# Wafer paddle lifter for plasma etch tools

**Who needs it, and why**
- Repair firms keep older 200 mm etch tools running. They need a replacement for the powered unit that hangs under the chamber and lifts the wafer paddle from its seat to the transfer height.
- Dealers stock it, set and tested. Their technician swaps it with hand tools.

**What it must do**
- Carry 1 kg of paddle and wafer, centred up to 150 mm off the lift axis; level within 0.2°, heading within 0.6° each way.
- Lift at least 16 mm, at up to 12.7 mm/s; repeat each height within 0.1 mm.
- Push 60 N in service and 250 N on the axis to free a stuck paddle. Survive a jam on the axis at full motor force.
- Stay put when power fails.
- Let the technician move it by hand, read height to 0.05 mm, and shift the end-of-travel signals 0.4 mm each way.
- Last 500,000 cycles.

**What it must fit**
- Port: counterbore 52.5 mm across and 6.8 mm deep, 35 mm opening in its floor, four M6 threads on a 45 mm square. The square is turned 22.5° from the service side.
- Paddle stem: 12.7 mm; its holder's mouth is 78.5 mm above the port floor when seated.
- Tool supply: 24 V stepping driver, 1 A a phase, 10 W; two 5 V end-of-travel inputs; 15-pin D connector.
- Room: 130 mm square, centred on the port, 280 mm below the chamber.
- Mass: 2.2 kg at most.

**Conditions**
- High vacuum above, port at 60 °C, no grease on the vacuum side.
- Helium leak below 1 × 10⁻⁹ mbar l/s.
- A hand leaning on the lower end with 150 N.

**Business**
- 150 a year; making cost below $1,300.
- The maker is a precision machine shop, with no money for moulds or dies and one fitter for assembly.

---

**1. What the lift has to push**

The payload weighs 10 N and the moving parts about 2 N. The bellows chosen below adds up to 8 N (0.4 N/mm over 20 mm). That is 20 N before friction, so the 60 N rating has room. With the chamber pumped down, air pressure on the bellows helps by about 11 N; with it vented, that help is gone, so I don't count on it.

The off-centre wafer gives a moment of 9.8 N × 0.15 m = 1.5 N m. A hand on the lower end loads the whole hanging unit sideways.

**2. Everything on one axis**

Motor, coupling, screw, rod and paddle stand in line. A motor beside the screw would shorten the unit, but it adds a belt and two pulleys to the cost. In line, the unit ends 250 mm below the chamber, and 280 is allowed, so the shorter length buys nothing.

**3. A moving rod without a sliding seal**

A ring seal on the rod is cheaper, but it needs grease and drags gas in with every stroke. I use a bought edge-welded bellows, 15 mm outside and 9 mm inside. It works between 20 and 40 mm long and is rated for 22 mm of stroke. An 8 mm rod passes through it. The bellows is welded to the rod and to a stainless flange, so only two static O-rings remain. The greased screw stays in air.

**4. Keeping the wafer level**

Two plain bushes guide the moving link: dry PEEK in a sleeve inside the chamber, and oil-soaked bronze in the body. Their centres are 118 mm apart, so the wafer's moment puts 1.5 / 0.118 = 13 N on each. At its loosest, their play tilts the paddle by 0.10 / 118, or 0.05°.

The alternative keeps both bushes in air, using the 30 mm of length still free. Two bronze bushes with 0.04 mm of play each then allow 0.08°. The full moment bends the 50 mm of 8 mm rod by 0.11° and the 60 mm of 12 mm journal by 0.03°. Together that is 0.22°, over the 0.2° allowed.

A wire ring keeps the PEEK bush in place if heat eases its press fit.

**5. Keeping the paddle's heading**

A 6 mm cam follower on the nut carrier runs in a 6.05 mm slot of the body and takes the screw's torque. The slot's clearance alone gives 0.1° each way. With the follower's own play and the bushes' play, the sum is at most about 0.11 mm on a 13 mm arm, or 0.5°.

A tongue on the sleeve's flat could do this job in the chamber. With 0.2 mm of clearance over a half width of 7.7 mm it allows 1.5°, and run tighter it would rub dry in the chamber and shed particles. I keep the tongue, meant to run clear, only to guard the bellows against twisting.

**6. Screw, motor and thrust**

- **Screw:** 3/8-20 Acme, lead 1.27 mm. Its lead angle of 2.6° holds the load down to a friction of 0.045, and the grease gives 0.08 to 0.12. A two-start thread would need 0.088, so it could creep. A ball screw would need a brake and costs more.
- **Motor:** a standard size 23 stepper, 5 V × 1 A × 2 phases = 10 W. At the highest friction each newton takes 0.76 N mm, so with the 20 N of section 1 added, 60 N needs 0.06 N m and 250 N needs 0.205 N m. I expect 0.2 N m running, just short of that. At 600 rpm the lift makes 12.7 mm/s.
- **Jam:** the holding torque of 0.38 N m at the lowest friction gives 670 N. The matched pair of 6 × 17 mm angular contact bearings takes 1 kN each way. When the lift pushes up, the reaction pushes on the bearing cap, whose three M2.5 screws clamp with 3 × 0.25 / (0.2 × 0.0025) = 1.5 kN.

**7. Ends of travel and the technician's hands**

Two acetal washers in the body are the hard stops, and leave 20 mm of travel. Two slotted optical sensors trip 1 mm before them, which leaves 18 mm of working lift. Lever switches are cheaper, but wear over 500,000 cycles would shift the point from which every height is counted.

Both sensors sit on one carriage, which a captive M4 screw with a knob shifts by 0.5 mm each way. A dial with 50 ticks turns with the screw behind a window; a tick is 1.27 / 50 = 0.025 mm of lift. No encoder is fitted: the tool counts steps of 0.006 mm from the lower sensor.

**8. The neck carries the leaning hand**

The neck joins the stainless flange to the aluminium body. Its 28 mm free length lets in the flange's screws, which are 27 mm long with their heads. Its 16.6 mm bore clears the bellows by 0.8 mm.

The hand's moment at the weld is 150 N × 224 mm = 33.6 N m. On the 19 / 16.6 mm tube that is 33,600 / 276 = 122 MPa, against about 205 MPa yield for annealed 304.

Three cone-point screws sit in seats drilled 0.4 mm towards the neck's shoulder, so they draw the body tight. The seats also set the 22.5° turn.

**9. Making 150 a year without dies**

- **Turned, then milled or drilled, 6061:** sleeve, paddle clamp, collar, body, dial, housing. Aluminium keeps the mass down.
- **Milled 6061:** main flange, middle plate, sensor carriage.
- **Turned 304:** rod, small flange and neck, because they are welded. The rod's journal is ground.
- **Turned 303:** carrier, screw, bearing cap. The nut is phosphor bronze.
- **Others:** laser-cut and bent flag, turned acetal stops, coiled trim spring.
- **Bought:** motor, Oldham coupling, bellows, bearings, bushes, follower, sensors, connector and hood.

**10. Cables**

No cable crosses the lift. Fourteen cores run from the D connector on the middle plate: six to the motor, eight to the sensors. The sensor leads hang in loops that follow the trim. A broken sensor lead reads as a dark sensor and stops the lift.

**Assembly**

1. Weld the neck to the small flange, then finish its spigot true. Weld the bellows to the rod, then to the flange; test for leaks.
2. Press the sleeve and its bush into the main flange; bolt that on.
3. Press the bronze bush and front stop into the body; draw it onto the neck.
4. Fit carrier with nut, follower, rod screw, flag and rear stop. A bar through sleeve and rod keeps the rod screw's torque off the bellows.
5. Add the middle plate with carriage and housing. Screw, bearings, cap and dial go in through the motor's pilot bore.
6. Fit the motor; tighten the front coupling hub through the window.
7. Fit paddle clamp and collar, with a bar through sleeve and rod so that no torque reaches the bellows. Fit sensors and harness, then set the trip points.

**Service**

With the paddle unclamped, the unit leaves the port on four M6 screws. Three jack screws part the flanges if the O-ring sticks.

**Check against the brief**

- **1 kg at 150 mm:** met; at most 1,500 / 50 = 30 MPa in the 8 mm rod, against 205.
- **Level 0.2°:** to be tested; play takes 0.05°, bending adds about 0.06° with the lift up.
- **Heading 0.6°:** met, 0.5°.
- **Lift 16 mm:** met, 18 mm.
- **12.7 mm/s:** to be tested; it rests on the motor's running torque.
- **250 N:** missed at the highest friction, 0.205 N m against 0.2. The tool must free the paddle at low speed, where a stepper pulls harder, or the motor must grow; then to be tested.
- **60 N:** met, at under a third of the running torque.
- **Repeat 0.1 mm:** to be tested; backlash takes 0.05 mm.
- **Jam on the axis:** met, 670 N against 1 kN.
- **Holding without power:** met while friction stays above 0.045.
- **Hand movement and reading:** met, 0.025 mm a tick, as long as the technician counts whole turns and always comes from the same side, because the nut has 0.05 mm of backlash.
- **Signal shift 0.4 mm:** met, 0.5 mm.
- **500,000 cycles, 60 °C and leak rate:** to be tested.
- **No grease in vacuum:** met; the bush there runs dry.
- **Port:** met; a 52 × 7 mm boss seals on its floor, a 31 mm foot enters the opening, and the holes are on 45 mm.
- **Stem, connector, 10 W:** met; 12.7 mm socket, mouth at 87.5 − 7 − 2 = 78.5 mm, 15 pins, 5 V × 1 A × 2.
- **Room:** met; it ends 250 mm below the chamber, and the cable tag reaches about 56 mm to one side, against 65.
- **Mass 2.2 kg:** met on an estimate of 1.8 kg.
- **Leaning hand:** to be tested; the neck's tube takes 122 MPa, and its weld must be as strong as the wall.
- **Cost:** not costed; prices and the one fitter's hours for 150 a year must be added up before release. The Acme screw, standard motor, missing encoder and die-free parts serve it.

**Trade-offs, and what they leave open**

- A jam out at the wafer is worse than one on the axis: about 90 N at 150 mm brings the 8 mm rod to yield, and the motor can push harder. A stall at 670 N would put about 1,500 MPa on it, too much for a stronger steel alone, so rod and bellows must grow, unless the buyer can rule such a jam out.
- Lost steps show only at the next sensor; the buyer must say whether every stroke reaches one.
- Friction alone holds the paddle's angle, at its stem, at the rod's upper end and in the carrier; the torque each joint holds is still to be worked out.
- The tongue keeps almost no clearance with the PEEK bush at its loosest, and could rub. Its gap must be widened, and the fitter must set it with care.

design.py (build123d, millimetres) builds the pieces and their assembly, and ends with product, the parts list, where each made piece names the folder of its shop programs. Its other words: bodies: what moves as one, the first standing still; joins: how the copies of a body hold; joints: a tree, each at 0 in the pose drawn; holds_by: the pair that keeps a setting, or hand, or load; stops: copies that meet at the end of a range; couples: gears, screws, belts and cables; springs: their two ends; cables: drawn only; order: each copy with the way it comes from, and how far; show: about six seconds of the product at work; stands: false if it is held, hung or bolted down; mounted: what a wall, door or bench holds; part_of: the larger machine; yearly: how many are made in a year; spec: the ratings, loads, sizes and flows of such a product; drives: what moves each axis; tools: tool points with their payload; tolerances: datums, sizes and fits that matter, by piece. Part 1 of 3:

FILE: design.py
"""Wafer paddle lifter: a bellows-sealed linear feedthrough, driven by a stepper motor through a lead screw.

The unit lies along x with the paddle end toward -x; x = 0 is the main flange's face toward the chamber, and its boss seals on the floor of the port.
A piece on the axis is built along its own z (toward the motor), with its y up and its -x to the front.
"""
import math

from build123d import *


# ---------------------------------------------------------------- threads, fits, edges
PITCH = {2: 0.4, 2.5: 0.45, 3: 0.5, 4: 0.7, 5: 0.8, 6: 1.0}
TAP_DRILL = {2: 1.6, 2.5: 2.05, 3: 2.5, 4: 3.3, 5: 4.2, 6: 5.0}
CLEARANCE = {2: 2.4, 2.5: 2.9, 3: 3.4, 4: 4.5, 5: 5.5, 6: 6.6}
COUNTERBORE = {2.5: (5.3, 2.7), 3: (6, 3.2)}  # across, deep
RUN_OUT = 3  # pitches of drilled hole below a blind thread
PLAY = 0.04  # off the shaft, in running fits and pilots
PRESS = 0.04  # on the shaft, in press fits
PIN_PRESS = 0.02  # off the hole, for dowel pins
TRACK_BAND, FLAT_BAND = 0.02, 0.03  # plus or minus, on the width of the roller's track, and on the sleeve's flat and the tongue
EDGE = 0.3
LEAD_IN = 0.5
SLIT = 1
BLEED_D = 2  # lets body and carrier breathe

# ---------------------------------------------------------------- lift
LIFT_DOWN, LIFT_UP = 3, 17
OVERTRAVEL = 1  # from each sensor's trip point to its hard stop; 0.5 to 1.5 over the trim's range
SCREW_D, SCREW_LEAD, ACME_ANGLE = 9.525, 1.27, 29  # 3/8-20 Acme, right hand
SCREW_ROOT_D, NUT_BORE, NUT_ROOT_D, ACME_ROOT_W = 7.9, 8.3, 9.9, 0.4  # these leave 0.05 of backlash
ROLL = 22.5  # the vacuum side is clocked against the drive

# ---------------------------------------------------------------- main flange
FLANGE_W, FLANGE_T, FLANGE_CORNER = 60.3, 15, 6
BOSS_D, BOSS_H = 52, 7
FLANGE_BORE = 22
FLANGE_RECESS = 3  # pilots the small flange on 2.2 of land, of which 1.6 is in before the O-ring touches
MOUNT_SQUARE, MOUNT_SCREW = 45, 6  # bolts to the chamber
CORD, GROOVE_W, GROOVE_DEPTH = 2.62, 3.4, 2  # AS568 100 series face seals
CHAMBER_SEAL_D, FLANGE_SEAL_D = 39.34, 25.07  # AS568-129 and -120
CHAMBER_GROOVE_D, FLANGE_GROOVE_D = 40, 25.5  # inner walls, which stretch the rings by 2%
BOLT_R, BOLT, BOLT_L, BOLT_THREAD = 21, 5, 22, 9
BOLT_START, JACK_START = 90, 30
FOOT_VENT_W, FOOT_VENT_DEPTH, FOOT_VENT_R = 3, 0.5, 16  # pumps out the corner under the sleeve's foot
AXIS_H = FLANGE_W / 2 * math.cos(math.radians(ROLL)) + (FLANGE_W / 2 - FLANGE_CORNER) * math.sin(math.radians(ROLL))

# ---------------------------------------------------------------- guide sleeve, collar and paddle clamp
SLEEVE_D, SLEEVE_NOSE = 25.4, 36
FOOT_D, FOOT_H = 31, 9.5
SLEEVE_SPIGOT, SLEEVE_BORE, SLEEVE_PRESS = 12, 13, 0.06
SLEEVE_L = SLEEVE_NOSE + FOOT_H + SLEEVE_SPIGOT
FLAT_AT, TONGUE_L, TONGUE_W, TONGUE_GAP = 9.4, 21, 15.4, 0.2  # the tongue runs clear, and only guards the bellows against twisting
LIP_L, LIP_W, LIP_T = 3, 8, 2  # carries the flat on under the tongue
LIP_POCKET_W, LIP_POCKET_H, LIP_POCKET_R = 14.5, 7, 3.2  # takes the lip when the lift is down
VENT_D, VENT_AT = 3, 31
SHANK_D = 12  # of the clamp under the collar, and of the rod's journal
PEEK_BUSH_D, PEEK_BUSH_L, PEEK_BUSH_PLAY = 14, 15, 0.04  # its bore as pressed in is E10, which leaves room for heat
SNAP_WIRE, SNAP_AT, SNAP_GROOVE_W, SNAP_ARC = 1, 1, 1.1, 325  # the ring that keeps it in
PEEK_BUSH_AT = SNAP_AT + SNAP_GROOVE_W
COLLAR_L, COLLAR_GAP = 12, 4
COLLAR_SCREW_AT, COLLAR_SEAT = 8.7, 5
CLAMP_D, CLAMP_L = 25, 19
STEM_D, STEM_DEPTH = 12.7, 16  # takes the paddle's 1/2 inch stem
PINCH, PINCH_L, PINCH_AT, PINCH_SEAT = 3, 8, 9.5, 3
PINCH_PLACES = (6.3, 15.3)
STEM_RELIEF_D, STEM_RELIEF_DEPTH = 9.5, 22  # opens the socket's floor, so that the slit head can close
SLIT_FLOOR, SLIT_L, SAW_D = 4.5, 17, 32  # the saw runs out under the collar
CLAMP_SOCKET = 6  # takes the rod's pilot
CLAMP_SCREW, CLAMP_SCREW_L, CLAMP_SCREW_THREAD, CLAMP_SCREW_VENT = 5, 12, 10, 1.2  # 3.5 N m, which puts 80 MPa on the rod's shoulder

# ---------------------------------------------------------------- rod, bellows, small flange and neck
ROD_D, ROD_SEAT_D, ROD_SEAT_L = 8, 7, 8.5
ROD_NOSE_L, JOURNAL_L = 5.5, 60  # pilot and journal are ground; no hole or joint enters the vacuum bush
ROD_PILOT_L, ROD_SCREW, ROD_SCREW_L, ROD_SCREW_THREAD = 6, 4, 10, 7.5  # takes the carrier at any angle, so the bellows stays untwisted
TOMMY_D, TOMMY_AT = 2.5, 50  # welded in line with the index notch: a bar through the sleeve's holes keeps tightening torque off the bellows
BELLOWS_D, BELLOWS_BORE, BELLOWS_L, BELLOWS_FOLDS = 15, 9, 37, 14  # 0.8 clear of the neck all round
RING_LIP_D, RING_LIP_T, FRONT_RING_L, REAR_RING_L = 20, 1.5, 4.5, 3.5
SMALL_D, SMALL_T = 52, 14
SMALL_PLAY = 0.06  # H7/f7 in the main flange's bored recess
NOTCH_W, NOTCH_DEPTH = 3.2, 2.5
JACK, JACK_L, JACK_RELIEF = 3, 16, 7
NECK_D, NECK_FREE, NECK_BLEND = 19, 28, 5
NECK_BORE, NECK_SOCKET = 16.6, 5
NECK_HEAD_T = 3
NECK_SPIGOT_D, NECK_SPIGOT_L = 25, 10  # turned true to the small flange after welding
NECK_L = NECK_SOCKET + NECK_FREE + NECK_HEAD_T + NECK_SPIGOT_L
GRUB, GRUB_L, GRUB_AT, GRUB_START = 5, 8, 5.5, 105
GRUB_TIP = 1.25  # ISO 4027 cone point, 90 degrees
GRUB_SEAT_D, GRUB_SEAT_DRILL, GRUB_SEAT_DEPTH = 5.2, 1.6, 2.2  # countersunk seats, which also clock the body
GRUB_DRAW = 0.4  # the seats lie so much nearer the shoulder: at 2.5 N m the three cones draw the body onto it with 5 kN

# ---------------------------------------------------------------- body and what runs in it
BODY_D, BODY_L = 38, 70
BODY_BORE, BODY_SOCKET, BODY_LIP_D, BODY_LIP_T = 26, 10.5, 18, 1
BRONZE_BUSH_D, BRONZE_BUSH_L = 22, 16  # its bore is sized to H7 by the mandrel that presses it in
STOP_BORE, STOP_T, STOP_PRESS, STOP_EDGE = 17, 1.5, 0.08, 0.2  # plain washers, backed by the bore's floor and the plate's spigot
BODY_SCREW, BODY_SCREW_L, BODY_SCREW_R, BODY_SCREW_SEAT, BODY_SCREW_THREAD = 3, 10, 15.8, 4, 7.5
CARRIER_D, HEAD_D, HEAD_L, HEAD_FLAT = 16, 25, 9, 11.5
CARRIER_BORE, CARRIER_FLOOR = 10.5, 4
NUT_D, NUT_L, NUT_FLANGE_T = 13, 8, 4.5
NUT_SCREW, NUT_SCREW_L, NUT_SCREW_R, NUT_SCREW_THREAD, NUT_SCREW_START = 2.5, 6, 9, 5, 90
ROLLER_D, ROLLER_W, ROLLER_STUD, ROLLER_STUD_L, ROLLER_COLLAR = 6, 4, 3, 4.5, 0.7
ROLLER_SLOT_W, ROLLER_SLOT_L = 6.05, 28
FLAG_T, FLAG_BEND_R, FLAG_FOOT_H, FLAG_REACH, FLAG_SHOULDER, FLAG_TIP_L = 0.5, 0.5, 6.4, 19.5, 5, 7
FLAG_FROM = 1  # its front edge stays clear of the stop washer; its rear edge is set against the nut's flange
FLAG_SCREW, FLAG_SCREW_L, FLAG_SCREW_THREAD, FLAG_SCREW_UP, FLAG_SCREW_PITCH, FLAG_HOLE = 2, 4, 4.5, 3.6, 4, 2.2
FLAG_SLOT_W, FLAG_SLOT_L, FLAG_SLOT_UP, FLAG_SLOT_R = 10, 30, 2.5, 2.2

# ---------------------------------------------------------------- lead screw, bearings and dial
BEARING_BORE, BEARING_D, BEARING_W, BEARING_RACE, BEARING_RIM = 6, 17, 6, 9, 14.5  # 706A, a matched pair that the locknuts preload; 1 kN of thrust each way
BEARING_SEAT = 13.5
SCREW_THREAD_L, SCREW_RELIEF_D, SCREW_RELIEF_W, SCREW_COLLAR_L = 33, 7.6, 2.5, 2
LOCKNUT, LOCKNUT_PITCH, LOCKNUT_AF, LOCKNUT_H = 6, 0.75, 10, 3
LOCK_THREAD_L, LOCK_RELIEF_D, LOCK_RELIEF_W = 7.5, 4.9, 1.5
TAIL_D, TAIL_L, TAIL_FLAT, TAIL_FLAT_L = 5, 25.5, 2, 6
CAP_D, CAP_T, CAP_SPIGOT = 28, 2.2, 2.2  # it stands 0.7 off the plate, so that it clamps the outer rings of a matched pair that is up to 0.5 narrow (ISO 492)
CAP_SCREW, CAP_SCREW_L, CAP_SCREW_R, CAP_SCREW_THREAD, CAP_SCREW_START = 2.5, 8, 11, 6.5, 45  # tightened in turn to 0.25 N m
DIAL_D, DIAL_L = 33, 15.5
DIAL_RECESS_D, DIAL_RECESS = 30, 5.5
DIAL_SCREW, DIAL_SCREW_L, DIAL_SCREW_AT = 4, 12, 11  # tightened through the window
TICKS, TICK_CUTTER, TICK_DEPTH, TICK_SHORT, TICK_LONG = 50, 1, 0.2, 2.5, 3.8  # 0.001 inch of lift a tick
INDEX_ANGLE = 155  # the tick on the housing that the dial is read against

# ---------------------------------------------------------------- middle plate
PLATE_T, PLATE_FRONT, PLATE_BACK, PLATE_TOP, PLATE_CUT, PLATE_CORNER = 6.5, 38, 43, 53.5, 36, 1
PLATE_SPIGOT, PLATE_PILOT_H = 6, 3
PLUG_AT = (-15, 40)
PLUG_W, PLUG_H, PLUG_SCREWS, PLUG_FLANGE_T = 39.1, 12.5, 33.3, 0.8  # D-subminiature, shell size A
SHELL_W, SHELL_H, SHELL_L, SHELL_SLANT, SHELL_R = 26.1, 9.2, 5.9, 10, 2.8
CUTOUT_GAP = 0.4
PLUG_SCREW, PLUG_SCREW_L = 3, 5  # the rest of each thread takes the screws of the tool's socket

# ---------------------------------------------------------------- housing, coupling and motor
HOUSING_D, HOUSING_L, MOTOR_PLATE_T = 51, 70, 6.5
HOUSING_BORE = 40
WINDOW_FROM, WINDOW_L, WINDOW_W, WINDOW_R = 2.5, 26.5, 35, 10
HOUSING_SCREW, HOUSING_SCREW_L, HOUSING_SCREW_R, HOUSING_SCREW_THREAD = 3, 8, 22.7, 6
HOUSING_SCREW_ANGLES = (0, 100, 260)  # clear of window, carriage and hood; they also clock the housing
LABEL_W, LABEL_PITCH, LABEL_FROM, LABEL_T, LABEL_START, LABEL_ARC = 5.3, 6.5, 32.5, 0.15, 126, 150
COUPLING_D, COUPLING_L, HUB_L, TENON_W, TENON_H = 30, 44, 15, 7, 5
HUB_SCREW, HUB_SCREW_L, HUB_SCREW_AT, HUB_SCREW_FROM, HUB_SEAT = 3, 12, 8.5, 4.5, 5
MOTOR_W, MOTOR_CORNER, MOTOR_HOLES, MOTOR_HOLE_D = 57.2, 3.5, 47.14, 5.1  # NEMA 23
MOTOR_PILOT_D, MOTOR_PILOT_H, MOTOR_SHAFT_D, MOTOR_SHAFT_L = 38.1, 1.6, 6.35, 20.6  # NEMA 23
MOTOR_FLANGE_T, BELL_D, FRONT_BELL_L, STATOR_L, REAR_BELL_L = 4.5, 56.6, 13, 19, 14.5
BELL_SEAM_AT, BELL_SEAM_W, BELL_SEAM_DEPTH = 11, 0.6, 0.4  # where the end cover meets the rear bell
ROTOR_D, WINDING_D, BELL_WALL = 29, 50, 2.5
MOTOR_SCREW, MOTOR_SCREW_L = 4, 12
GROMMET_AT, GROMMET_D, GROMMET_HOLE = 6.3, 11, 7

# ---------------------------------------------------------------- sensor carriage
CARRIAGE_L, CARRIAGE_H, CARRIAGE_BACK, CARRIAGE_FACE, CARRIAGE_RIB = 36.5, 44, 24, 34, 6.5
CHANNEL_L, CHANNEL_W, CHANNEL_DEPTH, CHANNEL_R = 29, 14, 7.8, 2.2  # clears the flag
SENSOR_FROM, SENSOR_PITCH = 5, 20
SENSOR_W, SENSOR_EARS, SENSOR_EAR_T, SENSOR_BODY, SENSOR_BOSS, SENSOR_TOWER, SENSOR_GAP = 6.4, 21, 2.5, 12.7, 1.5, 8, 3.2
SENSOR_WINDOW_W, SENSOR_WINDOW_H, SENSOR_WINDOW_R = 7.4, 13.6, 1.6
SENSOR_SCREW, SENSOR_SCREW_L = 3, 8
SIGHT_D, SIGHT_AT = 3.5, (16, 3)
GUIDE_D, GUIDE_L, GUIDE_OUT, GUIDE_PITCH = 4, 55, 29.5, 37
GUIDE_BORES = (4.03, 4.2)  # the upper pin guides, and the lower one only stops the turning
TRIM_OUT, TRIM_SCREW, TRIM_SCREW_L, TRIM_RANGE, TRIM_HOLE = 33, 4, 20, 0.5, 4.2
KNOB_D, KNOB_L = 14, 11
KEEPER_D, KEEPER_T, KEEPER_GAP = 6, 0.8, 0.1  # makes the trim screw captive
SPRING_D, SPRING_WIRE, SPRING_COILS, SPRING_L, SPRING_FREE = 8, 0.8, 3.5, 7.5, 11
STOP_PIN, STOP_PIN_L, STOP_PIN_UP, STOP_PIN_AT = 4, 20, 11, CARRIAGE_L - CARRIAGE_RIB / 2
DOG_D, DOG_L = 2.5, 2  # ISO 4028 dog point
TRIM_STOP_FLOOR, TRIM_SPOT_D, TRIM_SPOT_FLOOR = 12.6, 6, 14.5  # the hole in the body that the dog runs in, and its spot face
DOG_CLEAR = PITCH[STOP_PIN] / 2  # run in to the floor, and backed off half a turn

# ---------------------------------------------------------------- hood and harness
HOOD_L, HOOD_STRAIGHT, HOOD_CORE_W, HOOD_NECK_W, HOOD_WALL, HOOD_EAR_T = 26, 10.5, 26.4, 17, 1, 1.2
SADDLE_AT, SADDLE_W, SADDLE_L, SADDLE_T, SADDLE_SCREWS = 32, 20, 7, 1.5, 14
SADDLE_SCREW, SADDLE_SCREW_L = 2.5, 10
HARNESS_D, MOTOR_CABLE_D, SENSOR_CABLE_D, WIRE_D = 5.5, 4.8, 3, 1  # the harness's 14 cores pack into 4.4
SIX_CORES_D, FOUR_CORES_D = 3, 2.4  # bare bundles
TAG_L, TAG_W, TAG_T, TAG_R, TAG_HOLE, TAG_HOLES = 51.5, 22, 0.5, 4, 4.6, (39, 11.6)
TAG_AT, TAG_SLANT = (178, -41.5, 36.6), 23
TIE_W, TIE_T, TIE_HEAD = 2.5, 1, (5, 4.7, 3.6)
MARKER_D, MARKER_L = 5.6, 14
LONG_MARKER_D, LONG_MARKER_R, LONG_MARKER_ARC = 6.4, 58, 25
BOOT_L, BOOT_WALL, BOOT_TIE_AT = 27, 1, 9
BOOT_GRIP, SPLICES_AT = 4, 13  # it grips each jacket; between them lie the motor's six splices, 2.2 x 8, in two rows of three

# ---------------------------------------------------------------- stations along the axis
X_SLEEVE = -BOSS_H - FOOT_H - SLEEVE_NOSE
X_COLLAR = X_SLEEVE - COLLAR_GAP - COLLAR_L
X_TIP = X_COLLAR - CLAMP_L
X_ROD = X_COLLAR + COLLAR_L - ROD_NOSE_L
X_SMALL = FLANGE_T - FLANGE_RECESS
X_NECK = X_SMALL + SMALL_T - NECK_SOCKET
X_BELLOWS = X_SMALL + FRONT_RING_L
X_REAR_RING = X_BELLOWS + BELLOWS_L
X_CARRIER = X_REAR_RING + ROD_SEAT_L
X_BODY = X_NECK + NECK_L - NECK_SPIGOT_L
X_FRONT_STOP = X_BODY + BODY_SOCKET + BRONZE_BUSH_L + BODY_LIP_T
X_HEAD = X_FRONT_STOP + STOP_T + LIFT_UP
X_NUT = X_HEAD + HEAD_L - NUT_L
X_REAR_STOP = X_HEAD + HEAD_L + NUT_FLANGE_T + LIFT_DOWN
X_PLATE = X_BODY + BODY_L
X_HOUSING = X_PLATE + PLATE_T
X_BEARING = X_HOUSING + PLATE_PILOT_H - BEARING_SEAT
BEARING_STACK = 2 * BEARING_W
X_CAP = X_BEARING + BEARING_STACK + CAP_SPIGOT
X_SCREW = X_BEARING - SCREW_COLLAR_L - SCREW_RELIEF_W - SCREW_THREAD_L
X_TAIL = X_BEARING + BEARING_STACK + LOCK_THREAD_L
X_DIAL = X_TAIL - DIAL_RECESS
X_COUPLING = X_DIAL + DIAL_L + 1
X_MOTOR = X_HOUSING + HOUSING_L
X_CARRIAGE = X_PLATE - SPRING_L - CARRIAGE_L
X_SENSORS = [X_CARRIAGE + SENSOR_FROM + k * SENSOR_PITCH for k in (0, 1)]
FLAG_TIP = (X_SENSORS[0] + LIFT_UP - OVERTRAVEL - X_HEAD, X_SENSORS[1] - LIFT_DOWN + OVERTRAVEL - X_HEAD)
CARRIER_L = X_HEAD + HEAD_L - X_CARRIER
CARRIER_BORE_DEPTH = CARRIER_L - ROD_PILOT_L - CARRIER_FLOOR
CARRIER_BLEED_AT = CARRIER_L - HEAD_L - BLEED_D / 2 - LEAD_IN
ROD_L = X_CARRIER + ROD_PILOT_L - X_ROD
SCREW_L = X_TAIL + TAIL_L - X_SCREW
NUT_PHASE = (X_SCREW - X_NUT + SCREW_LEAD / 2) % SCREW_LEAD  # the nut's grooves face the screw's crests
ROLLER_SLOT_AT = X_HEAD + HEAD_L / 2 + (LIFT_DOWN - LIFT_UP) / 2 - X_BODY
FLAG_SLOT_AT = ROLLER_SLOT_AT + FLAG_FROM / 2
TRIM_STOP_AT = X_CARRIAGE + STOP_PIN_AT - X_BODY
TRIM_STOP_D = DOG_D + 2 * TRIM_RANGE
GRUB_SEAT_AT = NECK_L - NECK_SPIGOT_L + GRUB_AT - GRUB_DRAW
GRUB_TOP = (NECK_SPIGOT_D - PLAY - GRUB_SEAT_D + GRUB_TIP) / 2 + GRUB_DRAW + GRUB_L
BODY_BLEED_DEPTH = (BODY_D - NECK_SPIGOT_D) / 2 + LEAD_IN

STANDING = (Align.CENTER, Align.CENTER, Align.MIN)
HANGING = (Align.CENTER, Align.CENTER, Align.MAX)


# ================================================================ helpers
def contour(corners, bore=False):
    """A turned outline from its corners (diameter, z, and a chamfer if it has one), with the chamfers drawn out."""
    face = 1000 if bore else 0
    run = [(face, corners[0][1]), *corners, (face, corners[-1][1])]
    points = []
    for before, (d, z, *size), after in zip(run, run[1:], run[2:]):
        for other in (before, after) if size else ():
            share = size[0] / math.hypot((other[0] - d) / 2, other[1] - z)
            points.append((d + share * (other[0] - d), z + share * (other[1] - z)))
        if not size:
            points.append((d, z))
    return points


def half_section(outside, bore=None):
    """The sketch that a turned piece is revolved from."""
    inside = bore or [(0, outside[0][1]), (0, outside[-1][1])]
    with BuildSketch(Plane.XZ) as section:
        Polygon(*[(d / 2, z) for d, z in outside + inside[::-1]], align=None)
    return section.sketch


def plain(d, length, edge, bore=False):
    return contour([(d, 0, edge), (d, length, edge)], bore)


def circle_of(radius, count, start=0):
    return [(radius * math.cos(a), radius * math.sin(a)) for a in (math.radians(start + k * 360 / count) for k in range(count))]


def square_of(side):
    return [(u * side / 2, v * side / 2) for u, v in ((1, 1), (-1, 1), (-1, -1), (1, -1))]


def end_face(z, way):
    """The face at z that looks along way, with the piece's own x."""
    return Plane((0, 0, z), (1, 0, 0), (0, 0, way))


def radial(angle, radius, z):
    """A place on a round face, looking outward."""
    way = Vector(1, 0, 0).rotate(Axis.Z, angle)
    return Plane(way * radius + Vector(0, 0, z), (0, 0, 1), way)


def facing(point, way):
    return Plane(point, z_dir=way)


def drilled(d, depth):
    """A hole from each current place down its -z; depth is that of the full diameter."""
    Cylinder(d / 2, depth, align=HANGING, mode=Mode.SUBTRACT)


def tapped(size, depth):
    """A blind tapped hole at each current place."""
    drilled(size, depth)
    drilled(TAP_DRILL[size], depth + RUN_OUT * PITCH[size])


def counterbored(size, depth):
    drilled(CLEARANCE[size], depth)
    drilled(*COUNTERBORE[size])


def d_shape(gap):
    """Corners of the D connector's shell, gap larger all round."""
    half, high = SHELL_W / 2 + gap, SHELL_H / 2 + gap
    slant = high * math.tan(math.radians(SHELL_SLANT))
    return [(half + slant / 2, high), (-half - slant / 2, high), (-half + 1.5 * slant, -high), (half - 1.5 * slant, -high)]


# ================================================================ turned outlines
SLEEVE_OUTSIDE = contour([(SLEEVE_D, 0, EDGE), (SLEEVE_D, SLEEVE_NOSE), (FOOT_D, SLEEVE_NOSE, LEAD_IN), (FOOT_D, SLEEVE_NOSE + FOOT_H, EDGE),
                          (FLANGE_BORE + SLEEVE_PRESS, SLEEVE_NOSE + FOOT_H), (FLANGE_BORE + SLEEVE_PRESS, SLEEVE_L, LEAD_IN)])
SLEEVE_INSIDE = contour([(PEEK_BUSH_D, 0, EDGE), (PEEK_BUSH_D, PEEK_BUSH_AT + PEEK_BUSH_L), (SLEEVE_BORE, PEEK_BUSH_AT + PEEK_BUSH_L), (SLEEVE_BORE, SLEEVE_L, EDGE)], bore=True)
CLAMP_OUTSIDE = contour([(CLAMP_D, 0, LEAD_IN), (CLAMP_D, CLAMP_L, EDGE), (SHANK_D - PLAY, CLAMP_L), (SHANK_D - PLAY, CLAMP_L + COLLAR_L, EDGE)])
PILOT_SOCKET = contour([(ROD_D, CLAMP_L + COLLAR_L - CLAMP_SOCKET), (ROD_D, CLAMP_L + COLLAR_L, EDGE)], bore=True)
STEM_SOCKET = contour([(STEM_D, 0, LEAD_IN), (STEM_D, STEM_DEPTH)], bore=True)
COLLAR_OUTSIDE = plain(SLEEVE_D, COLLAR_L + TONGUE_L, EDGE)
COLLAR_INSIDE = contour([(SHANK_D, 0, LEAD_IN), (SHANK_D, COLLAR_L + TONGUE_L)], bore=True)
ROD_SHOULDER = X_REAR_RING - X_ROD
JOURNAL_END = ROD_NOSE_L + JOURNAL_L
ROD_OUTSIDE = contour([(ROD_D - PLAY / 2, 0, EDGE), (ROD_D - PLAY / 2, ROD_NOSE_L), (SHANK_D - PLAY, ROD_NOSE_L, EDGE), (SHANK_D - PLAY, JOURNAL_END, LEAD_IN), (ROD_D, JOURNAL_END),
                       (ROD_D, ROD_SHOULDER), (ROD_SEAT_D - PLAY, ROD_SHOULDER), (ROD_SEAT_D - PLAY, ROD_L, EDGE)])
SMALL_OUTSIDE = plain(SMALL_D - SMALL_PLAY, SMALL_T, LEAD_IN)
SMALL_INSIDE = contour([(RING_LIP_D, 0, EDGE), (RING_LIP_D, RING_LIP_T), (NECK_BORE, RING_LIP_T, EDGE), (NECK_BORE, SMALL_T - NECK_SOCKET), (NECK_D, SMALL_T - NECK_SOCKET), (NECK_D, SMALL_T, EDGE)], bore=True)
NECK_HEAD = NECK_SOCKET + NECK_FREE
NECK_OUTSIDE = contour([(NECK_D - PLAY, 0, EDGE), (NECK_D - PLAY, NECK_HEAD), (BODY_D, NECK_HEAD, LEAD_IN), (BODY_D, NECK_HEAD + NECK_HEAD_T),
                        (NECK_SPIGOT_D - PLAY, NECK_HEAD + NECK_HEAD_T), (NECK_SPIGOT_D - PLAY, NECK_L, LEAD_IN)])
NECK_INSIDE = contour([(NECK_BORE, 0), (NECK_BORE, NECK_L, EDGE)], bore=True)
BODY_LIP = BODY_SOCKET + BRONZE_BUSH_L
BODY_OUTSIDE = plain(BODY_D, BODY_L, EDGE)
BODY_INSIDE = contour([(NECK_SPIGOT_D, 0, LEAD_IN), (NECK_SPIGOT_D, BODY_SOCKET), (BRONZE_BUSH_D, BODY_SOCKET, LEAD_IN), (BRONZE_BUSH_D, BODY_LIP), (BODY_LIP_D, BODY_LIP),
                       (BODY_LIP_D, BODY_LIP + BODY_LIP_T), (BODY_BORE, BODY_LIP + BODY_LIP_T), (BODY_BORE, BODY_L, EDGE)], bore=True)
STOP_OUTSIDE = plain(BODY_BORE + STOP_PRESS, STOP_T, STOP_EDGE)
CARRIER_OUTSIDE = contour([(CARRIER_D - PLAY, 0, LEAD_IN), (CARRIER_D - PLAY, CARRIER_L - HEAD_L), (HEAD_D, CARRIER_L - HEAD_L, EDGE), (HEAD_D, CARRIER_L, EDGE)])
CARRIER_INSIDE = contour([(CARRIER_BORE, CARRIER_L - CARRIER_BORE_DEPTH), (CARRIER_BORE, CARRIER_L - NUT_L - LEAD_IN), (NUT_D, CARRIER_L - NUT_L - LEAD_IN), (NUT_D, CARRIER_L, EDGE)], bore=True)
ROD_SOCKET = contour([(ROD_SEAT_D, 0, EDGE), (ROD_SEAT_D, ROD_PILOT_L)], bore=True)
NUT_OUTSIDE = contour([(NUT_D - PLAY, 0, LEAD_IN), (NUT_D - PLAY, NUT_L), (HEAD_D, NUT_L, EDGE), (HEAD_D, NUT_L + NUT_FLANGE_T, EDGE)])
NUT_INSIDE = plain(NUT_BORE, NUT_L + NUT_FLANGE_T, 1, bore=True)
SCREW_SHOULDER = X_BEARING - X_SCREW
SCREW_TAIL = X_TAIL - X_SCREW
SCREW_LOCK = SCREW_TAIL - LOCK_THREAD_L
SCREW_OUTSIDE = contour([(SCREW_D, 0, 1), (SCREW_D, SCREW_THREAD_L), (BEARING_RACE, SCREW_THREAD_L + SCREW_RELIEF_W), (BEARING_RACE, SCREW_SHOULDER),
                         (BEARING_BORE, SCREW_SHOULDER), (LOCKNUT, SCREW_TAIL, 0.2), (TAIL_D - PLAY / 2, SCREW_TAIL), (TAIL_D - PLAY / 2, SCREW_L, LEAD_IN)])
CAP_OUTSIDE = contour([(BEARING_D - PLAY, 0, EDGE), (BEARING_D - PLAY, CAP_SPIGOT), (CAP_D, CAP_SPIGOT, EDGE), (CAP_D, CAP_SPIGOT + CAP_T, EDGE)])
DIAL_OUTSIDE = plain(DIAL_D, DIAL_L, EDGE)
DIAL_INSIDE = contour([(DIAL_RECESS_D, 0), (DIAL_RECESS_D, DIAL_RECESS), (TAIL_D, DIAL_RECESS, EDGE), (TAIL_D, DIAL_L, EDGE)], bore=True)
HOUSING_TUBE = HOUSING_L - MOTOR_PLATE_T
HOUSING_INSIDE = contour([(HOUSING_BORE, 0, LEAD_IN), (HOUSING_BORE, HOUSING_TUBE), (MOTOR_PILOT_D + PLAY, HOUSING_TUBE), (MOTOR_PILOT_D + PLAY, HOUSING_L, EDGE)], bore=True)

# ================================================================ hole patterns
BOLTS = circle_of(BOLT_R, 3, BOLT_START)
JACKS = circle_of(BOLT_R, 3, JACK_START)
GRUB_ANGLES = [GRUB_START + k * 120 for k in range(3)]
BODY_SCREWS = circle_of(BODY_SCREW_R, 4)
NUT_SCREWS = circle_of(NUT_SCREW_R, 3, NUT_SCREW_START)
CAP_SCREWS = circle_of(CAP_SCREW_R, 3, CAP_SCREW_START)
HOUSING_SCREWS = [circle_of(HOUSING_SCREW_R, 1, angle)[0] for angle in HOUSING_SCREW_ANGLES]
GUIDES = [(-GUIDE_OUT, side * GUIDE_PITCH / 2) for side in (1, -1)]
PLUG_HOLES = [(PLUG_AT[0] + side * PLUG_SCREWS / 2, PLUG_AT[1]) for side in (-1, 1)]
FLAG_HOLES = [(FLAG_FROM + HEAD_L) / 2 + side * FLAG_SCREW_PITCH / 2 for side in (-1, 1)]
SENSOR_PLACES = [x - X_CARRIAGE for x in X_SENSORS]
SENSOR_HOLES = [(z, side * SENSOR_EARS / 2) for z in SENSOR_PLACES for side in (1, -1)]
PLATE_OUTLINE = [(-PLATE_FRONT, -MOTOR_W / 2), (PLATE_BACK, -MOTOR_W / 2), (PLATE_BACK, PLATE_TOP - PLATE_CUT), (PLATE_BACK - PLATE_CUT, PLATE_TOP), (-PLATE_FRONT, PLATE_TOP)]
FLANGE_OUTLINE = [point for u, v in square_of(2) for point in [(u * FLANGE_W / 2, v * (FLANGE_W / 2 - FLANGE_CORNER)), (u * (FLANGE_W / 2 - FLANGE_CORNER), v * FLANGE_W / 2)][::int(u * v)]]


def at(points, z, way=1):
    """Places on the end face at z."""
    return Locations(*[facing((u, v, z), (0, 0, way)) for u, v in points])


# ================================================================ made pieces
def make_main_flange():
    with BuildPart() as flange:
        with BuildSketch():
            Polygon(*FLANGE_OUTLINE, align=None)
        extrude(amount=FLANGE_T)
        Cylinder(BOSS_D / 2, BOSS_H, align=HANGING)
        Hole(FLANGE_BORE / 2)
        with Locations((0, 0, FLANGE_T)):
            drilled(SMALL_D, FLANGE_RECESS)
        rims = flange.edges().filter_by(GeomType.CIRCLE)
        chamfer(rims.group_by(Axis.Z)[0] + rims.group_by(Axis.Z)[-1], EDGE)
        for z, way, d in ((X_SMALL, 1, FLANGE_GROOVE_D), (-BOSS_H, -1, CHAMBER_GROOVE_D)):
            with BuildSketch(end_face(z, way)):
                Circle(d / 2 + GROOVE_W)
                Circle(d / 2, mode=Mode.SUBTRACT)
            extrude(amount=-GROOVE_DEPTH, mode=Mode.SUBTRACT)
        with at(square_of(MOUNT_SQUARE), FLANGE_T):
            drilled(CLEARANCE[MOUNT_SCREW], FLANGE_T)
        with at(BOLTS, X_SMALL):
            tapped(BOLT, BOLT_THREAD)
        with BuildSketch(end_face(-BOSS_H, -1)):
            SlotCenterPoint((FOOT_VENT_R / 2, 0), (FOOT_VENT_R, 0), FOOT_VENT_W)
        extrude(amount=-FOOT_VENT_DEPTH, mode=Mode.SUBTRACT)
    return flange.part


def make_guide_sleeve():
    with BuildPart() as sleeve:
        revolve(half_section(SLEEVE_OUTSIDE, SLEEVE_INSIDE), Axis.Z)
        with Locations((0, 0, PEEK_BUSH_AT)):
            drilled(PEEK_BUSH_D + SNAP_WIRE, SNAP_GROOVE_W)
        with Locations((0, FLAT_AT, 0)):  # the flat under the collar's tongue, which also clocks the sleeve in the press
            Box(SLEEVE_D, SLEEVE_D, TONGUE_L, align=(Align.CENTER, Align.MIN, Align.MIN), mode=Mode.SUBTRACT)
            Box(LIP_W, LIP_T, LIP_L, align=(Align.CENTER, Align.MAX, Align.MAX))
        with Locations(*[radial(angle, SLEEVE_D / 2, VENT_AT) for angle in range(0, 360, 90)]):  # pump-out holes
            drilled(VENT_D, SLEEVE_D / 2)
    return sleeve.part


def make_paddle_clamp():
    with BuildPart() as clamp:
        revolve(half_section(CLAMP_OUTSIDE), Axis.Z)
        revolve(half_section(STEM_SOCKET), Axis.Z, mode=Mode.SUBTRACT)
        revolve(half_section(PILOT_SOCKET), Axis.Z, mode=Mode.SUBTRACT)
        Hole(CLEARANCE[CLAMP_SCREW] / 2)
        with Locations(end_face(0, -1)):
            drilled(STEM_RELIEF_D, STEM_RELIEF_DEPTH)
        with BuildSketch(Plane.YZ):
            with Locations((SLIT_FLOOR + SAW_D / 2, 0)):
                SlotCenterToCenter(2 * SLIT_L, SAW_D, 90)
        extrude(amount=SLIT / 2, both=True, mode=Mode.SUBTRACT)
        with Locations(*[facing((-CLAMP_D / 2, PINCH_AT, z), (-1, 0, 0)) for z in PINCH_PLACES]):
            drilled(COUNTERBORE[PINCH][0], CLAMP_D / 2 - PINCH_SEAT)
            drilled(CLEARANCE[PINCH], CLAMP_D / 2)
            drilled(PINCH, CLAMP_D)
    return clamp.part


def make_guide_collar():
    with BuildPart() as collar:
        revolve(half_section(COLLAR_OUTSIDE, COLLAR_INSIDE), Axis.Z)
        with BuildSketch(Plane.XY.offset(COLLAR_L)):  # all but the tongue is cut away
            Circle(SLEEVE_D)
            with Locations((0, FLAT_AT + TONGUE_GAP)):
                Rectangle(TONGUE_W, SLEEVE_D / 2, align=(Align.CENTER, Align.MIN), mode=Mode.SUBTRACT)
        extrude(amount=TONGUE_L, mode=Mode.SUBTRACT)
        with BuildSketch(Plane.XY.offset(COLLAR_L)):
            with Locations((0, FLAT_AT + TONGUE_GAP)):
                RectangleRounded(LIP_POCKET_W, LIP_POCKET_H, LIP_POCKET_R, align=(Align.CENTER, Align.MAX))
        extrude(amount=-LIP_L, mode=Mode.SUBTRACT)
        Box(SLEEVE_D, SLIT, COLLAR_L, align=(Align.MAX, Align.CENTER, Align.MIN), mode=Mode.SUBTRACT)
        with Locations(facing((-COLLAR_SCREW_AT, -SLEEVE_D / 2, COLLAR_L / 2), (0, -1, 0))):
            drilled(COUNTERBORE[PINCH][0], SLEEVE_D / 2 - COLLAR_SEAT)
            drilled(CLEARANCE[PINCH], SLEEVE_D / 2)
            drilled(PINCH, SLEEVE_D)
    return collar.part


def groove(z, d, width):
    """The sketch of a groove, from z toward +z."""
    return half_section([(2 * d, z), (2 * d, z + width)], [(d, z), (d, z + width)])


def make_lift_rod():
    with BuildPart() as rod:
        revolve(half_section(ROD_OUTSIDE), Axis.Z)
        with Locations(end_face(0, -1)):
            tapped(CLAMP_SCREW, CLAMP_SCREW_THREAD)
        with Locations((0, 0, ROD_L)):
            tapped(ROD_SCREW, ROD_SCREW_THREAD)
        with Locations(radial(0, SHANK_D / 2, TOMMY_AT)):
            drilled(TOMMY_D, SHANK_D)
    return rod.part


def make_small_flange():
    with BuildPart() as flange:
        revolve(half_section(SMALL_OUTSIDE, SMALL_INSIDE), Axis.Z)
        with at(BOLTS, SMALL_T):
            drilled(CLEARANCE[BOLT], SMALL_T)
        with at(JACKS, SMALL_T):
            drilled(JACK, SMALL_T)
            drilled(CLEARANCE[JACK], JACK_RELIEF)
        with Locations((-SMALL_D / 2, 0)):  # index notch
            Box(2 * NOTCH_DEPTH, NOTCH_W, SMALL_T, align=STANDING, mode=Mode.SUBTRACT)
    return flange.part


def make_neck():
    with BuildPart() as neck:
        revolve(half_section(NECK_OUTSIDE, NECK_INSIDE), Axis.Z)
        root = neck.edges().filter_by(GeomType.CIRCLE).filter_by_position(Axis.Z, NECK_HEAD, NECK_HEAD).sort_by(SortBy.RADIUS)[0]
        fillet(root, NECK_BLEND)
        with Locations(*[radial(angle, (NECK_SPIGOT_D - PLAY) / 2, GRUB_SEAT_AT) for angle in GRUB_ANGLES]):  # seats of the set screws
            CounterSinkHole(GRUB_SEAT_DRILL / 2, GRUB_SEAT_D / 2, GRUB_SEAT_DEPTH, 90)
    return neck.part


def make_body():
    with BuildPart() as body:
        revolve(half_section(BODY_OUTSIDE, BODY_INSIDE), Axis.Z)
        with Locations(radial(0, BODY_D / 2, NECK_SPIGOT_L)):  # lets the bellows' air side breathe, and takes the leak tester's helium
            drilled(BLEED_D, BODY_BLEED_DEPTH)
        with BuildSketch(radial(0, 0, ROLLER_SLOT_AT)):  # the roller's track
            SlotOverall(ROLLER_SLOT_L, ROLLER_SLOT_W)
        extrude(amount=BODY_D / 2, mode=Mode.SUBTRACT)
        with BuildSketch(radial(180, 0, FLAG_SLOT_AT)):  # the flag's slot
            with Locations((0, FLAG_SLOT_UP)):
                RectangleRounded(FLAG_SLOT_L, FLAG_SLOT_W, FLAG_SLOT_R)
        extrude(amount=BODY_D / 2, mode=Mode.SUBTRACT)
        with Locations(facing((-BODY_D / 2, STOP_PIN_UP, TRIM_STOP_AT), (-1, 0, 0))):  # ends the carriage's travel
            drilled(TRIM_SPOT_D, BODY_D / 2 - TRIM_SPOT_FLOOR)
            drilled(TRIM_STOP_D, BODY_D / 2 - TRIM_STOP_FLOOR)
        with Locations(*[radial(angle, BODY_D / 2, GRUB_AT) for angle in GRUB_ANGLES]):
            drilled(GRUB, BODY_D / 2)
        with at(BODY_SCREWS, BODY_L):
            tapped(BODY_SCREW, BODY_SCREW_THREAD)
    return body.part


def make_stop_washer():
    with BuildPart() as washer:
        revolve(half_section(STOP_OUTSIDE), Axis.Z)
        Hole(STOP_BORE / 2)
    return washer.part


def make_nut_carrier():
    head = CARRIER_L - HEAD_L
    with BuildPart() as carrier:
        revolve(half_section(CARRIER_OUTSIDE), Axis.Z)
        revolve(half_section(CARRIER_INSIDE), Axis.Z, mode=Mode.SUBTRACT)
        revolve(half_section(ROD_SOCKET), Axis.Z, mode=Mode.SUBTRACT)
        Hole(CLEARANCE[ROD_SCREW] / 2)
        with Locations(radial(90, CARRIER_D / 2, CARRIER_BLEED_AT)):
            drilled(BLEED_D, CARRIER_D / 2)
        with Locations(radial(0, HEAD_FLAT, head + HEAD_L / 2), radial(180, HEAD_FLAT, head + HEAD_L / 2)):  # spanner flats, which also seat roller and flag
            Box(HEAD_L, HEAD_D, HEAD_D, align=STANDING, mode=Mode.SUBTRACT)
        with Locations(radial(0, HEAD_FLAT, head + HEAD_L / 2)):
            drilled(ROLLER_STUD, HEAD_FLAT)
        with Locations(*[facing((-HEAD_FLAT, FLAG_SCREW_UP, head + z), (-1, 0, 0)) for z in FLAG_HOLES]):
            drilled(FLAG_SCREW, FLAG_SCREW_THREAD)
            drilled(TAP_DRILL[FLAG_SCREW], HEAD_FLAT)
        with at(NUT_SCREWS, CARRIER_L):
            tapped(NUT_SCREW, NUT_SCREW_THREAD)
    return carrier.part


def acme_turn(root_d, open_d):
    """One turn of an Acme thread's groove, from +x at z = 0."""
    mouth = ACME_ROOT_W + abs(open_d - root_d) * math.tan(math.radians(ACME_ANGLE / 2))
    with BuildPart(mode=Mode.PRIVATE) as turn:
        with BuildLine() as path:
            Helix(SCREW_LEAD, SCREW_LEAD, root_d / 2)
        with BuildSketch(Plane.XZ):
            Polygon((root_d / 2, -ACME_ROOT_W / 2), (open_d / 2, -mouth / 2), (open_d / 2, mouth / 2), (root_d / 2, ACME_ROOT_W / 2), align=None)
        sweep(path=path.line, is_frenet=True)
    return turn.part


def make_drive_nut():
    turn = acme_turn(NUT_ROOT_D, NUT_BORE - 0.2)
    with BuildPart() as nut:
        revolve(half_section(NUT_OUTSIDE, NUT_INSIDE), Axis.Z)
        for k in range(-2, math.ceil((NUT_L + NUT_FLANGE_T) / SCREW_LEAD) + 1):
            add(turn.moved(Location((0, 0, NUT_PHASE + k * SCREW_LEAD))), mode=Mode.SUBTRACT)
        with at(NUT_SCREWS, NUT_L + NUT_FLANGE_T):
            counterbored(NUT_SCREW, NUT_FLANGE_T)
    return nut.part


def make_lead_screw():
    turn = acme_turn(SCREW_ROOT_D, SCREW_D + 0.2)
    with BuildPart() as screw:
        revolve(half_section(SCREW_OUTSIDE), Axis.Z)
        revolve(groove(SCREW_THREAD_L, SCREW_RELIEF_D, SCREW_RELIEF_W), Axis.Z, mode=Mode.SUBTRACT)
        revolve(groove(SCREW_LOCK - LOCK_RELIEF_W, LOCK_RELIEF_D, LOCK_RELIEF_W), Axis.Z, mode=Mode.SUBTRACT)
        for k in range(-1, round((SCREW_THREAD_L + SCREW_RELIEF_W / 2) / SCREW_LEAD)):
            add(turn.moved(Location((0, 0, k * SCREW_LEAD))), mode=Mode.SUBTRACT)
        with Locations(radial(180, TAIL_FLAT, X_DIAL + DIAL_SCREW_AT - X_SCREW)):  # for the dial's set screw
            Box(TAIL_FLAT_L, TAIL_D, TAIL_D, align=STANDING, mode=Mode.SUBTRACT)
    return screw.part


def flag_blade():
    """The blade's outline from its root: (reach from the carrier's flat, place along the axis)."""
    root, neck = FLAG_BEND_R + FLAG_T, FLAG_REACH - FLAG_TIP_L
    return [(root, FLAG_FROM), (FLAG_SHOULDER, FLAG_FROM), (neck, FLAG_TIP[0]), (FLAG_REACH, FLAG_TIP[0]), (FLAG_REACH, FLAG_TIP[1]), (neck, FLAG_TIP[1]), (FLAG_SHOULDER, HEAD_L), (root, HEAD_L)]


def make_flag():
    outer = FLAG_BEND_R + FLAG_T
    with BuildPart() as flag:
        with BuildSketch(Plane.XY.offset(FLAG_FROM)):  # the bend and the foot
            with Locations((-outer, outer - FLAG_T / 2)):
                Circle(outer)
                Circle(FLAG_BEND_R, mode=Mode.SUBTRACT)
                Rectangle(outer, outer, align=(Align.MIN, Align.MAX), mode=Mode.INTERSECT)
            with Locations((0, outer - FLAG_T / 2)):
                Rectangle(FLAG_T, FLAG_FOOT_H - outer + FLAG_T / 2, align=(Align.MAX, Align.MIN))
        extrude(amount=HEAD_L - FLAG_FROM)
        with BuildSketch(Plane.XZ):
            Polygon(*[(-reach, z) for reach, z in flag_blade()], align=None)
        extrude(amount=FLAG_T / 2, both=True)
        with Locations(*[facing((0, FLAG_SCREW_UP, z), (1, 0, 0)) for z in FLAG_HOLES]):
            drilled(FLAG_HOLE, FLAG_T)
    return flag.part


def make_middle_plate():
    top = PLATE_T + PLATE_PILOT_H
    with BuildPart() as plate:
        with BuildSketch() as outline:
            Polygon(*PLATE_OUTLINE, align=None)
            fillet(outline.vertices(), PLATE_CORNER)
        extrude(amount=PLATE_T)
        Cylinder((HOUSING_BORE - PLAY) / 2, top, align=STANDING)
        Cylinder((BODY_BORE - PLAY) / 2, PLATE_SPIGOT, align=HANGING)
        Hole(BEARING_RIM / 2)
        with Locations((0, 0, top)):
            drilled(BEARING_D, BEARING_SEAT)
        rims = plate.edges().filter_by(GeomType.CIRCLE).group_by(Axis.Z)
        chamfer(rims[0] + rims[-1], EDGE)
        with at(BODY_SCREWS, top):
            drilled(CLEARANCE[BODY_SCREW], top)
            drilled(COUNTERBORE[BODY_SCREW][0], top - BODY_SCREW_SEAT)
        with at(CAP_SCREWS, top):
            tapped(CAP_SCREW, CAP_SCREW_THREAD)
        with at(HOUSING_SCREWS, 0, -1):
            counterbored(HOUSING_SCREW, PLATE_T)
        with at(GUIDES, PLATE_T):
            drilled(GUIDE_D - PIN_PRESS, PLATE_T)
        with at([(-TRIM_OUT, 0)], PLATE_T):
            drilled(TRIM_HOLE, PLATE_T)
        with at(PLUG_HOLES, PLATE_T):
            drilled(PLUG_SCREW, PLATE_T)
        with BuildSketch() as cutout:
            with Locations(PLUG_AT):
                Polygon(*d_shape(CUTOUT_GAP), align=None)
            fillet(cutout.vertices(), SHELL_R + CUTOUT_GAP)
        extrude(amount=PLATE_T, mode=Mode.SUBTRACT)
    return plate.part


def make_bearing_cap():
    with BuildPart() as cap:
        revolve(half_section(CAP_OUTSIDE), Axis.Z)
        Hole(BEARING_RIM / 2)
        with at(CAP_SCREWS, CAP_SPIGOT + CAP_T):
            drilled(CLEARANCE[CAP_SCREW], CAP_T)
    return cap.part


def make_dial():
    tick_r = DIAL_D / 2 + TICK_CUTTER / 2 - TICK_DEPTH
    with BuildPart() as dial:
        revolve(half_section(DIAL_OUTSIDE, DIAL_INSIDE), Axis.Z)
        for count, length in ((TICKS, TICK_SHORT), (TICKS // 5, TICK_LONG)):
            with PolarLocations(tick_r, count):
                Cylinder(TICK_CUTTER / 2, length, align=STANDING, mode=Mode.SUBTRACT)
        with Locations(radial(180, DIAL_D / 2, DIAL_SCREW_AT)):
            drilled(DIAL_SCREW, DIAL_D / 2)
    return dial.part


def make_housing():
    with BuildPart() as housing:
        revolve(half_section(contour([(HOUSING_D, 0, EDGE), (HOUSING_D, HOUSING_TUBE)])), Axis.Z)
        with BuildSketch(Plane.XY.offset(HOUSING_TUBE)):
            RectangleRounded(MOTOR_W, MOTOR_W, MOTOR_CORNER)
        extrude(amount=MOTOR_PLATE_T)
        revolve(half_section(HOUSING_INSIDE), Axis.Z, mode=Mode.SUBTRACT)
        with BuildSketch(radial(180, 0, WINDOW_FROM + WINDOW_L / 2)):
            RectangleRounded(WINDOW_L, WINDOW_W, WINDOW_R)
        extrude(amount=HOUSING_D / 2, mode=Mode.SUBTRACT)
        with PolarLocations(HOUSING_D / 2 + TICK_CUTTER / 2 - TICK_DEPTH, 1, INDEX_ANGLE):
            Cylinder(TICK_CUTTER / 2, TICK_LONG, align=STANDING, mode=Mode.SUBTRACT)
        with at(square_of(MOTOR_HOLES), HOUSING_L):
            drilled(MOTOR_SCREW, MOTOR_PLATE_T)
        with at(HOUSING_SCREWS, 0, -1):
            tapped(HOUSING_SCREW, HOUSING_SCREW_THREAD)
    return housing.part

def make_sensor_carriage():
    """Built where it stands beside the axis."""
    open_l = CARRIAGE_L - CARRIAGE_RIB
    with BuildPart() as carriage:
        with Locations((-CARRIAGE_BACK, 0, 0)):
            Box(PLATE_FRONT - CARRIAGE_BACK, CARRIAGE_H, CARRIAGE_L, align=(Align.MAX, Align.CENTER, Align.MIN))
        with Locations((-CARRIAGE_FACE, 0, 0)):
            Box(PLATE_FRONT, CARRIAGE_H, open_l, align=(Align.MAX, Align.CENTER, Align.MIN), mode=Mode.SUBTRACT)
        with BuildSketch(radial(180, CARRIAGE_BACK, 0)):
            RectangleRounded(2 * CHANNEL_L, CHANNEL_W, CHANNEL_R)
        extrude(amount=CHANNEL_DEPTH, mode=Mode.SUBTRACT)
        with BuildSketch(radial(180, CARRIAGE_FACE, 0)):
            with Locations(*[(z, 0) for z in SENSOR_PLACES]):
                RectangleRounded(SENSOR_WINDOW_W, SENSOR_WINDOW_H, SENSOR_WINDOW_R)
            with Locations(SIGHT_AT):
                Circle(SIGHT_D / 2)
            with Locations(*SENSOR_HOLES):
                Circle(SENSOR_SCREW / 2)
        extrude(amount=CARRIAGE_BACK - CARRIAGE_FACE, mode=Mode.SUBTRACT)
        with Locations(facing((-PLATE_FRONT, STOP_PIN_UP, STOP_PIN_AT), (-1, 0, 0))):
            drilled(STOP_PIN, PLATE_FRONT)
        for place, d in zip(GUIDES, GUIDE_BORES):
            with at([place], CARRIAGE_L):
                drilled(d, CARRIAGE_L)
        with at([(-TRIM_OUT, 0)], CARRIAGE_L):
            drilled(TRIM_SCREW, CARRIAGE_L - SENSOR_PLACES[1])
    return carriage.part


def make_trim_spring():
    with BuildPart() as spring:
        Cylinder(SPRING_D / 2, SPRING_L, align=STANDING)
        Hole(SPRING_D / 2 - SPRING_WIRE)
    return spring.part


# ================================================================ standard parts
SOCKET_HEAD = {2: (3.8, 1.5), 2.5: (4.5, 2), 3: (5.5, 2.5), 4: (7, 3), 5: (8.5, 4)}  # across, key
PAN_HEAD = {2.5: (5, 2.1), 3: (5.6, 2.4)}  # across, high
SET_SCREW_KEY = {3: 2, 4: 2, 5: 2.5}
CONE_POINT = [(GRUB_TIP, -GRUB_L), (GRUB, (GRUB - GRUB_TIP) / 2 - GRUB_L)]
DOG_POINT = [(DOG_D, -STOP_PIN_L, 0.2), (DOG_D, DOG_L - STOP_PIN_L), (STOP_PIN, DOG_L - STOP_PIN_L, LEAD_IN)]
LOCK_WASHER = (5.1, 9.2, 1.2)  # DIN 127 B, M5
FLAT_WASHER = (4.3, 9, 0.8)  # ISO 7089, M4


def hex_socket(z, key, depth):
    with BuildSketch(Plane.XY.offset(z)) as socket:
        RegularPolygon(key / 2, 6, major_radius=False)
    extrude(socket.sketch, amount=-depth, mode=Mode.SUBTRACT)


def make_cap_screw(size, length, vent=0):
    head, key = SOCKET_HEAD[size]
    with BuildPart() as screw:
        revolve(half_section(contour([(size, -length, 0.12 * size), (size, 0), (head, 0), (head, size, 0.09 * size)])), Axis.Z)
        hex_socket(size, key, 0.55 * size)
        if vent:
            Hole(vent / 2)
    return screw.part


def make_pan_screw(size, length):
    head, high = PAN_HEAD[size]
    with BuildPart() as screw:
        revolve(half_section(contour([(size, -length, 0.12 * size), (size, 0), (head, 0), (head, high)])), Axis.Z)
        fillet(screw.edges().group_by(Axis.Z)[-1], high / 2)
        with Locations(Location((0, 0, high)), Location((0, 0, high), 90)):
            Box(size, size / 4, high / 2, align=HANGING, mode=Mode.SUBTRACT)
    return screw.part


def make_set_screw(size, length, point=None):
    """point: the corners of a cone or dog point, from the tip; it is flat without."""
    with BuildPart() as screw:
        revolve(half_section(contour([*(point or [(size, -length, 0.12 * size)]), (size, 0)])), Axis.Z)
        hex_socket(0, SET_SCREW_KEY[size], size / 2)
    return screw.part


def make_locknut():
    with BuildPart() as nut:
        with BuildSketch():
            RegularPolygon(LOCKNUT_AF / 2, 6, major_radius=False)
        extrude(amount=LOCKNUT_H)
        revolve(half_section(plain(1.2 * LOCKNUT_AF, LOCKNUT_H, 0.1 * LOCKNUT_AF)), Axis.Z, mode=Mode.INTERSECT)
        Hole(LOCKNUT / 2)
    return nut.part


def make_ring(bore, d, length, edge=0):
    """A washer, bush or bearing ring."""
    with BuildPart() as ring:
        Cylinder(d / 2, length, align=STANDING)
        Hole(bore / 2)
        if edge:
            chamfer(ring.edges().filter_by(GeomType.CIRCLE), edge)
    return ring.part


def make_dowel(d, length):
    with BuildPart() as dowel:
        revolve(half_section(plain(d, length, d / 10)), Axis.Z)
    return dowel.part


def make_o_ring(bore):
    with BuildPart() as ring:
        Torus((bore + CORD) / 2, CORD / 2)
    return ring.part


def make_snap_ring():
    with BuildPart() as ring:
        with BuildSketch(Plane.XZ):
            with Locations((PEEK_BUSH_D / 2, 0)):
                Circle(SNAP_WIRE / 2)
        revolve(axis=Axis.Z, revolution_arc=SNAP_ARC)
    return ring.part


def make_bearing_outer():
    shield = [(BEARING_RIM, 0), (BEARING_RIM, EDGE), (BEARING_RACE + 0.1, EDGE), (BEARING_RACE + 0.1, BEARING_W - EDGE), (BEARING_RIM, BEARING_W - EDGE), (BEARING_RIM, BEARING_W)]
    with BuildPart() as ring:
        revolve(half_section(plain(BEARING_D, BEARING_W, EDGE), shield), Axis.Z)
    return ring.part


def make_bellows():
    step, land, skin = BELLOWS_L / BELLOWS_FOLDS, 0.2, 2.4
    outside = [(BELLOWS_BORE + skin, 0)]
    for k in range(BELLOWS_FOLDS):
        outside += [(BELLOWS_D, (k + 0.5) * step - land / 2), (BELLOWS_D, (k + 0.5) * step + land / 2), (BELLOWS_BORE + skin, (k + 1) * step)]
    with BuildPart() as bellows:
        revolve(half_section(outside, [(d - skin, z) for d, z in outside]), Axis.Z)
    return bellows.part


def make_bellows_front_ring():
    with BuildPart() as ring:
        revolve(half_section(contour([(RING_LIP_D - PLAY, 0), (RING_LIP_D - PLAY, RING_LIP_T, EDGE), (NECK_BORE - 0.1, RING_LIP_T), (NECK_BORE - 0.1, FRONT_RING_L, EDGE)])), Axis.Z)
        Hole(BELLOWS_BORE / 2)
    return ring.part


def make_roller_stud():
    top = ROLLER_COLLAR + ROLLER_W
    with BuildPart() as stud:
        revolve(half_section(contour([(ROLLER_STUD, -ROLLER_STUD_L, EDGE), (ROLLER_STUD, 0), (5, 0), (5, ROLLER_COLLAR), (4, ROLLER_COLLAR), (4, top), (5, top), (5, top + ROLLER_COLLAR)])), Axis.Z)
        hex_socket(top + ROLLER_COLLAR, SET_SCREW_KEY[ROLLER_STUD], 2)
    return stud.part
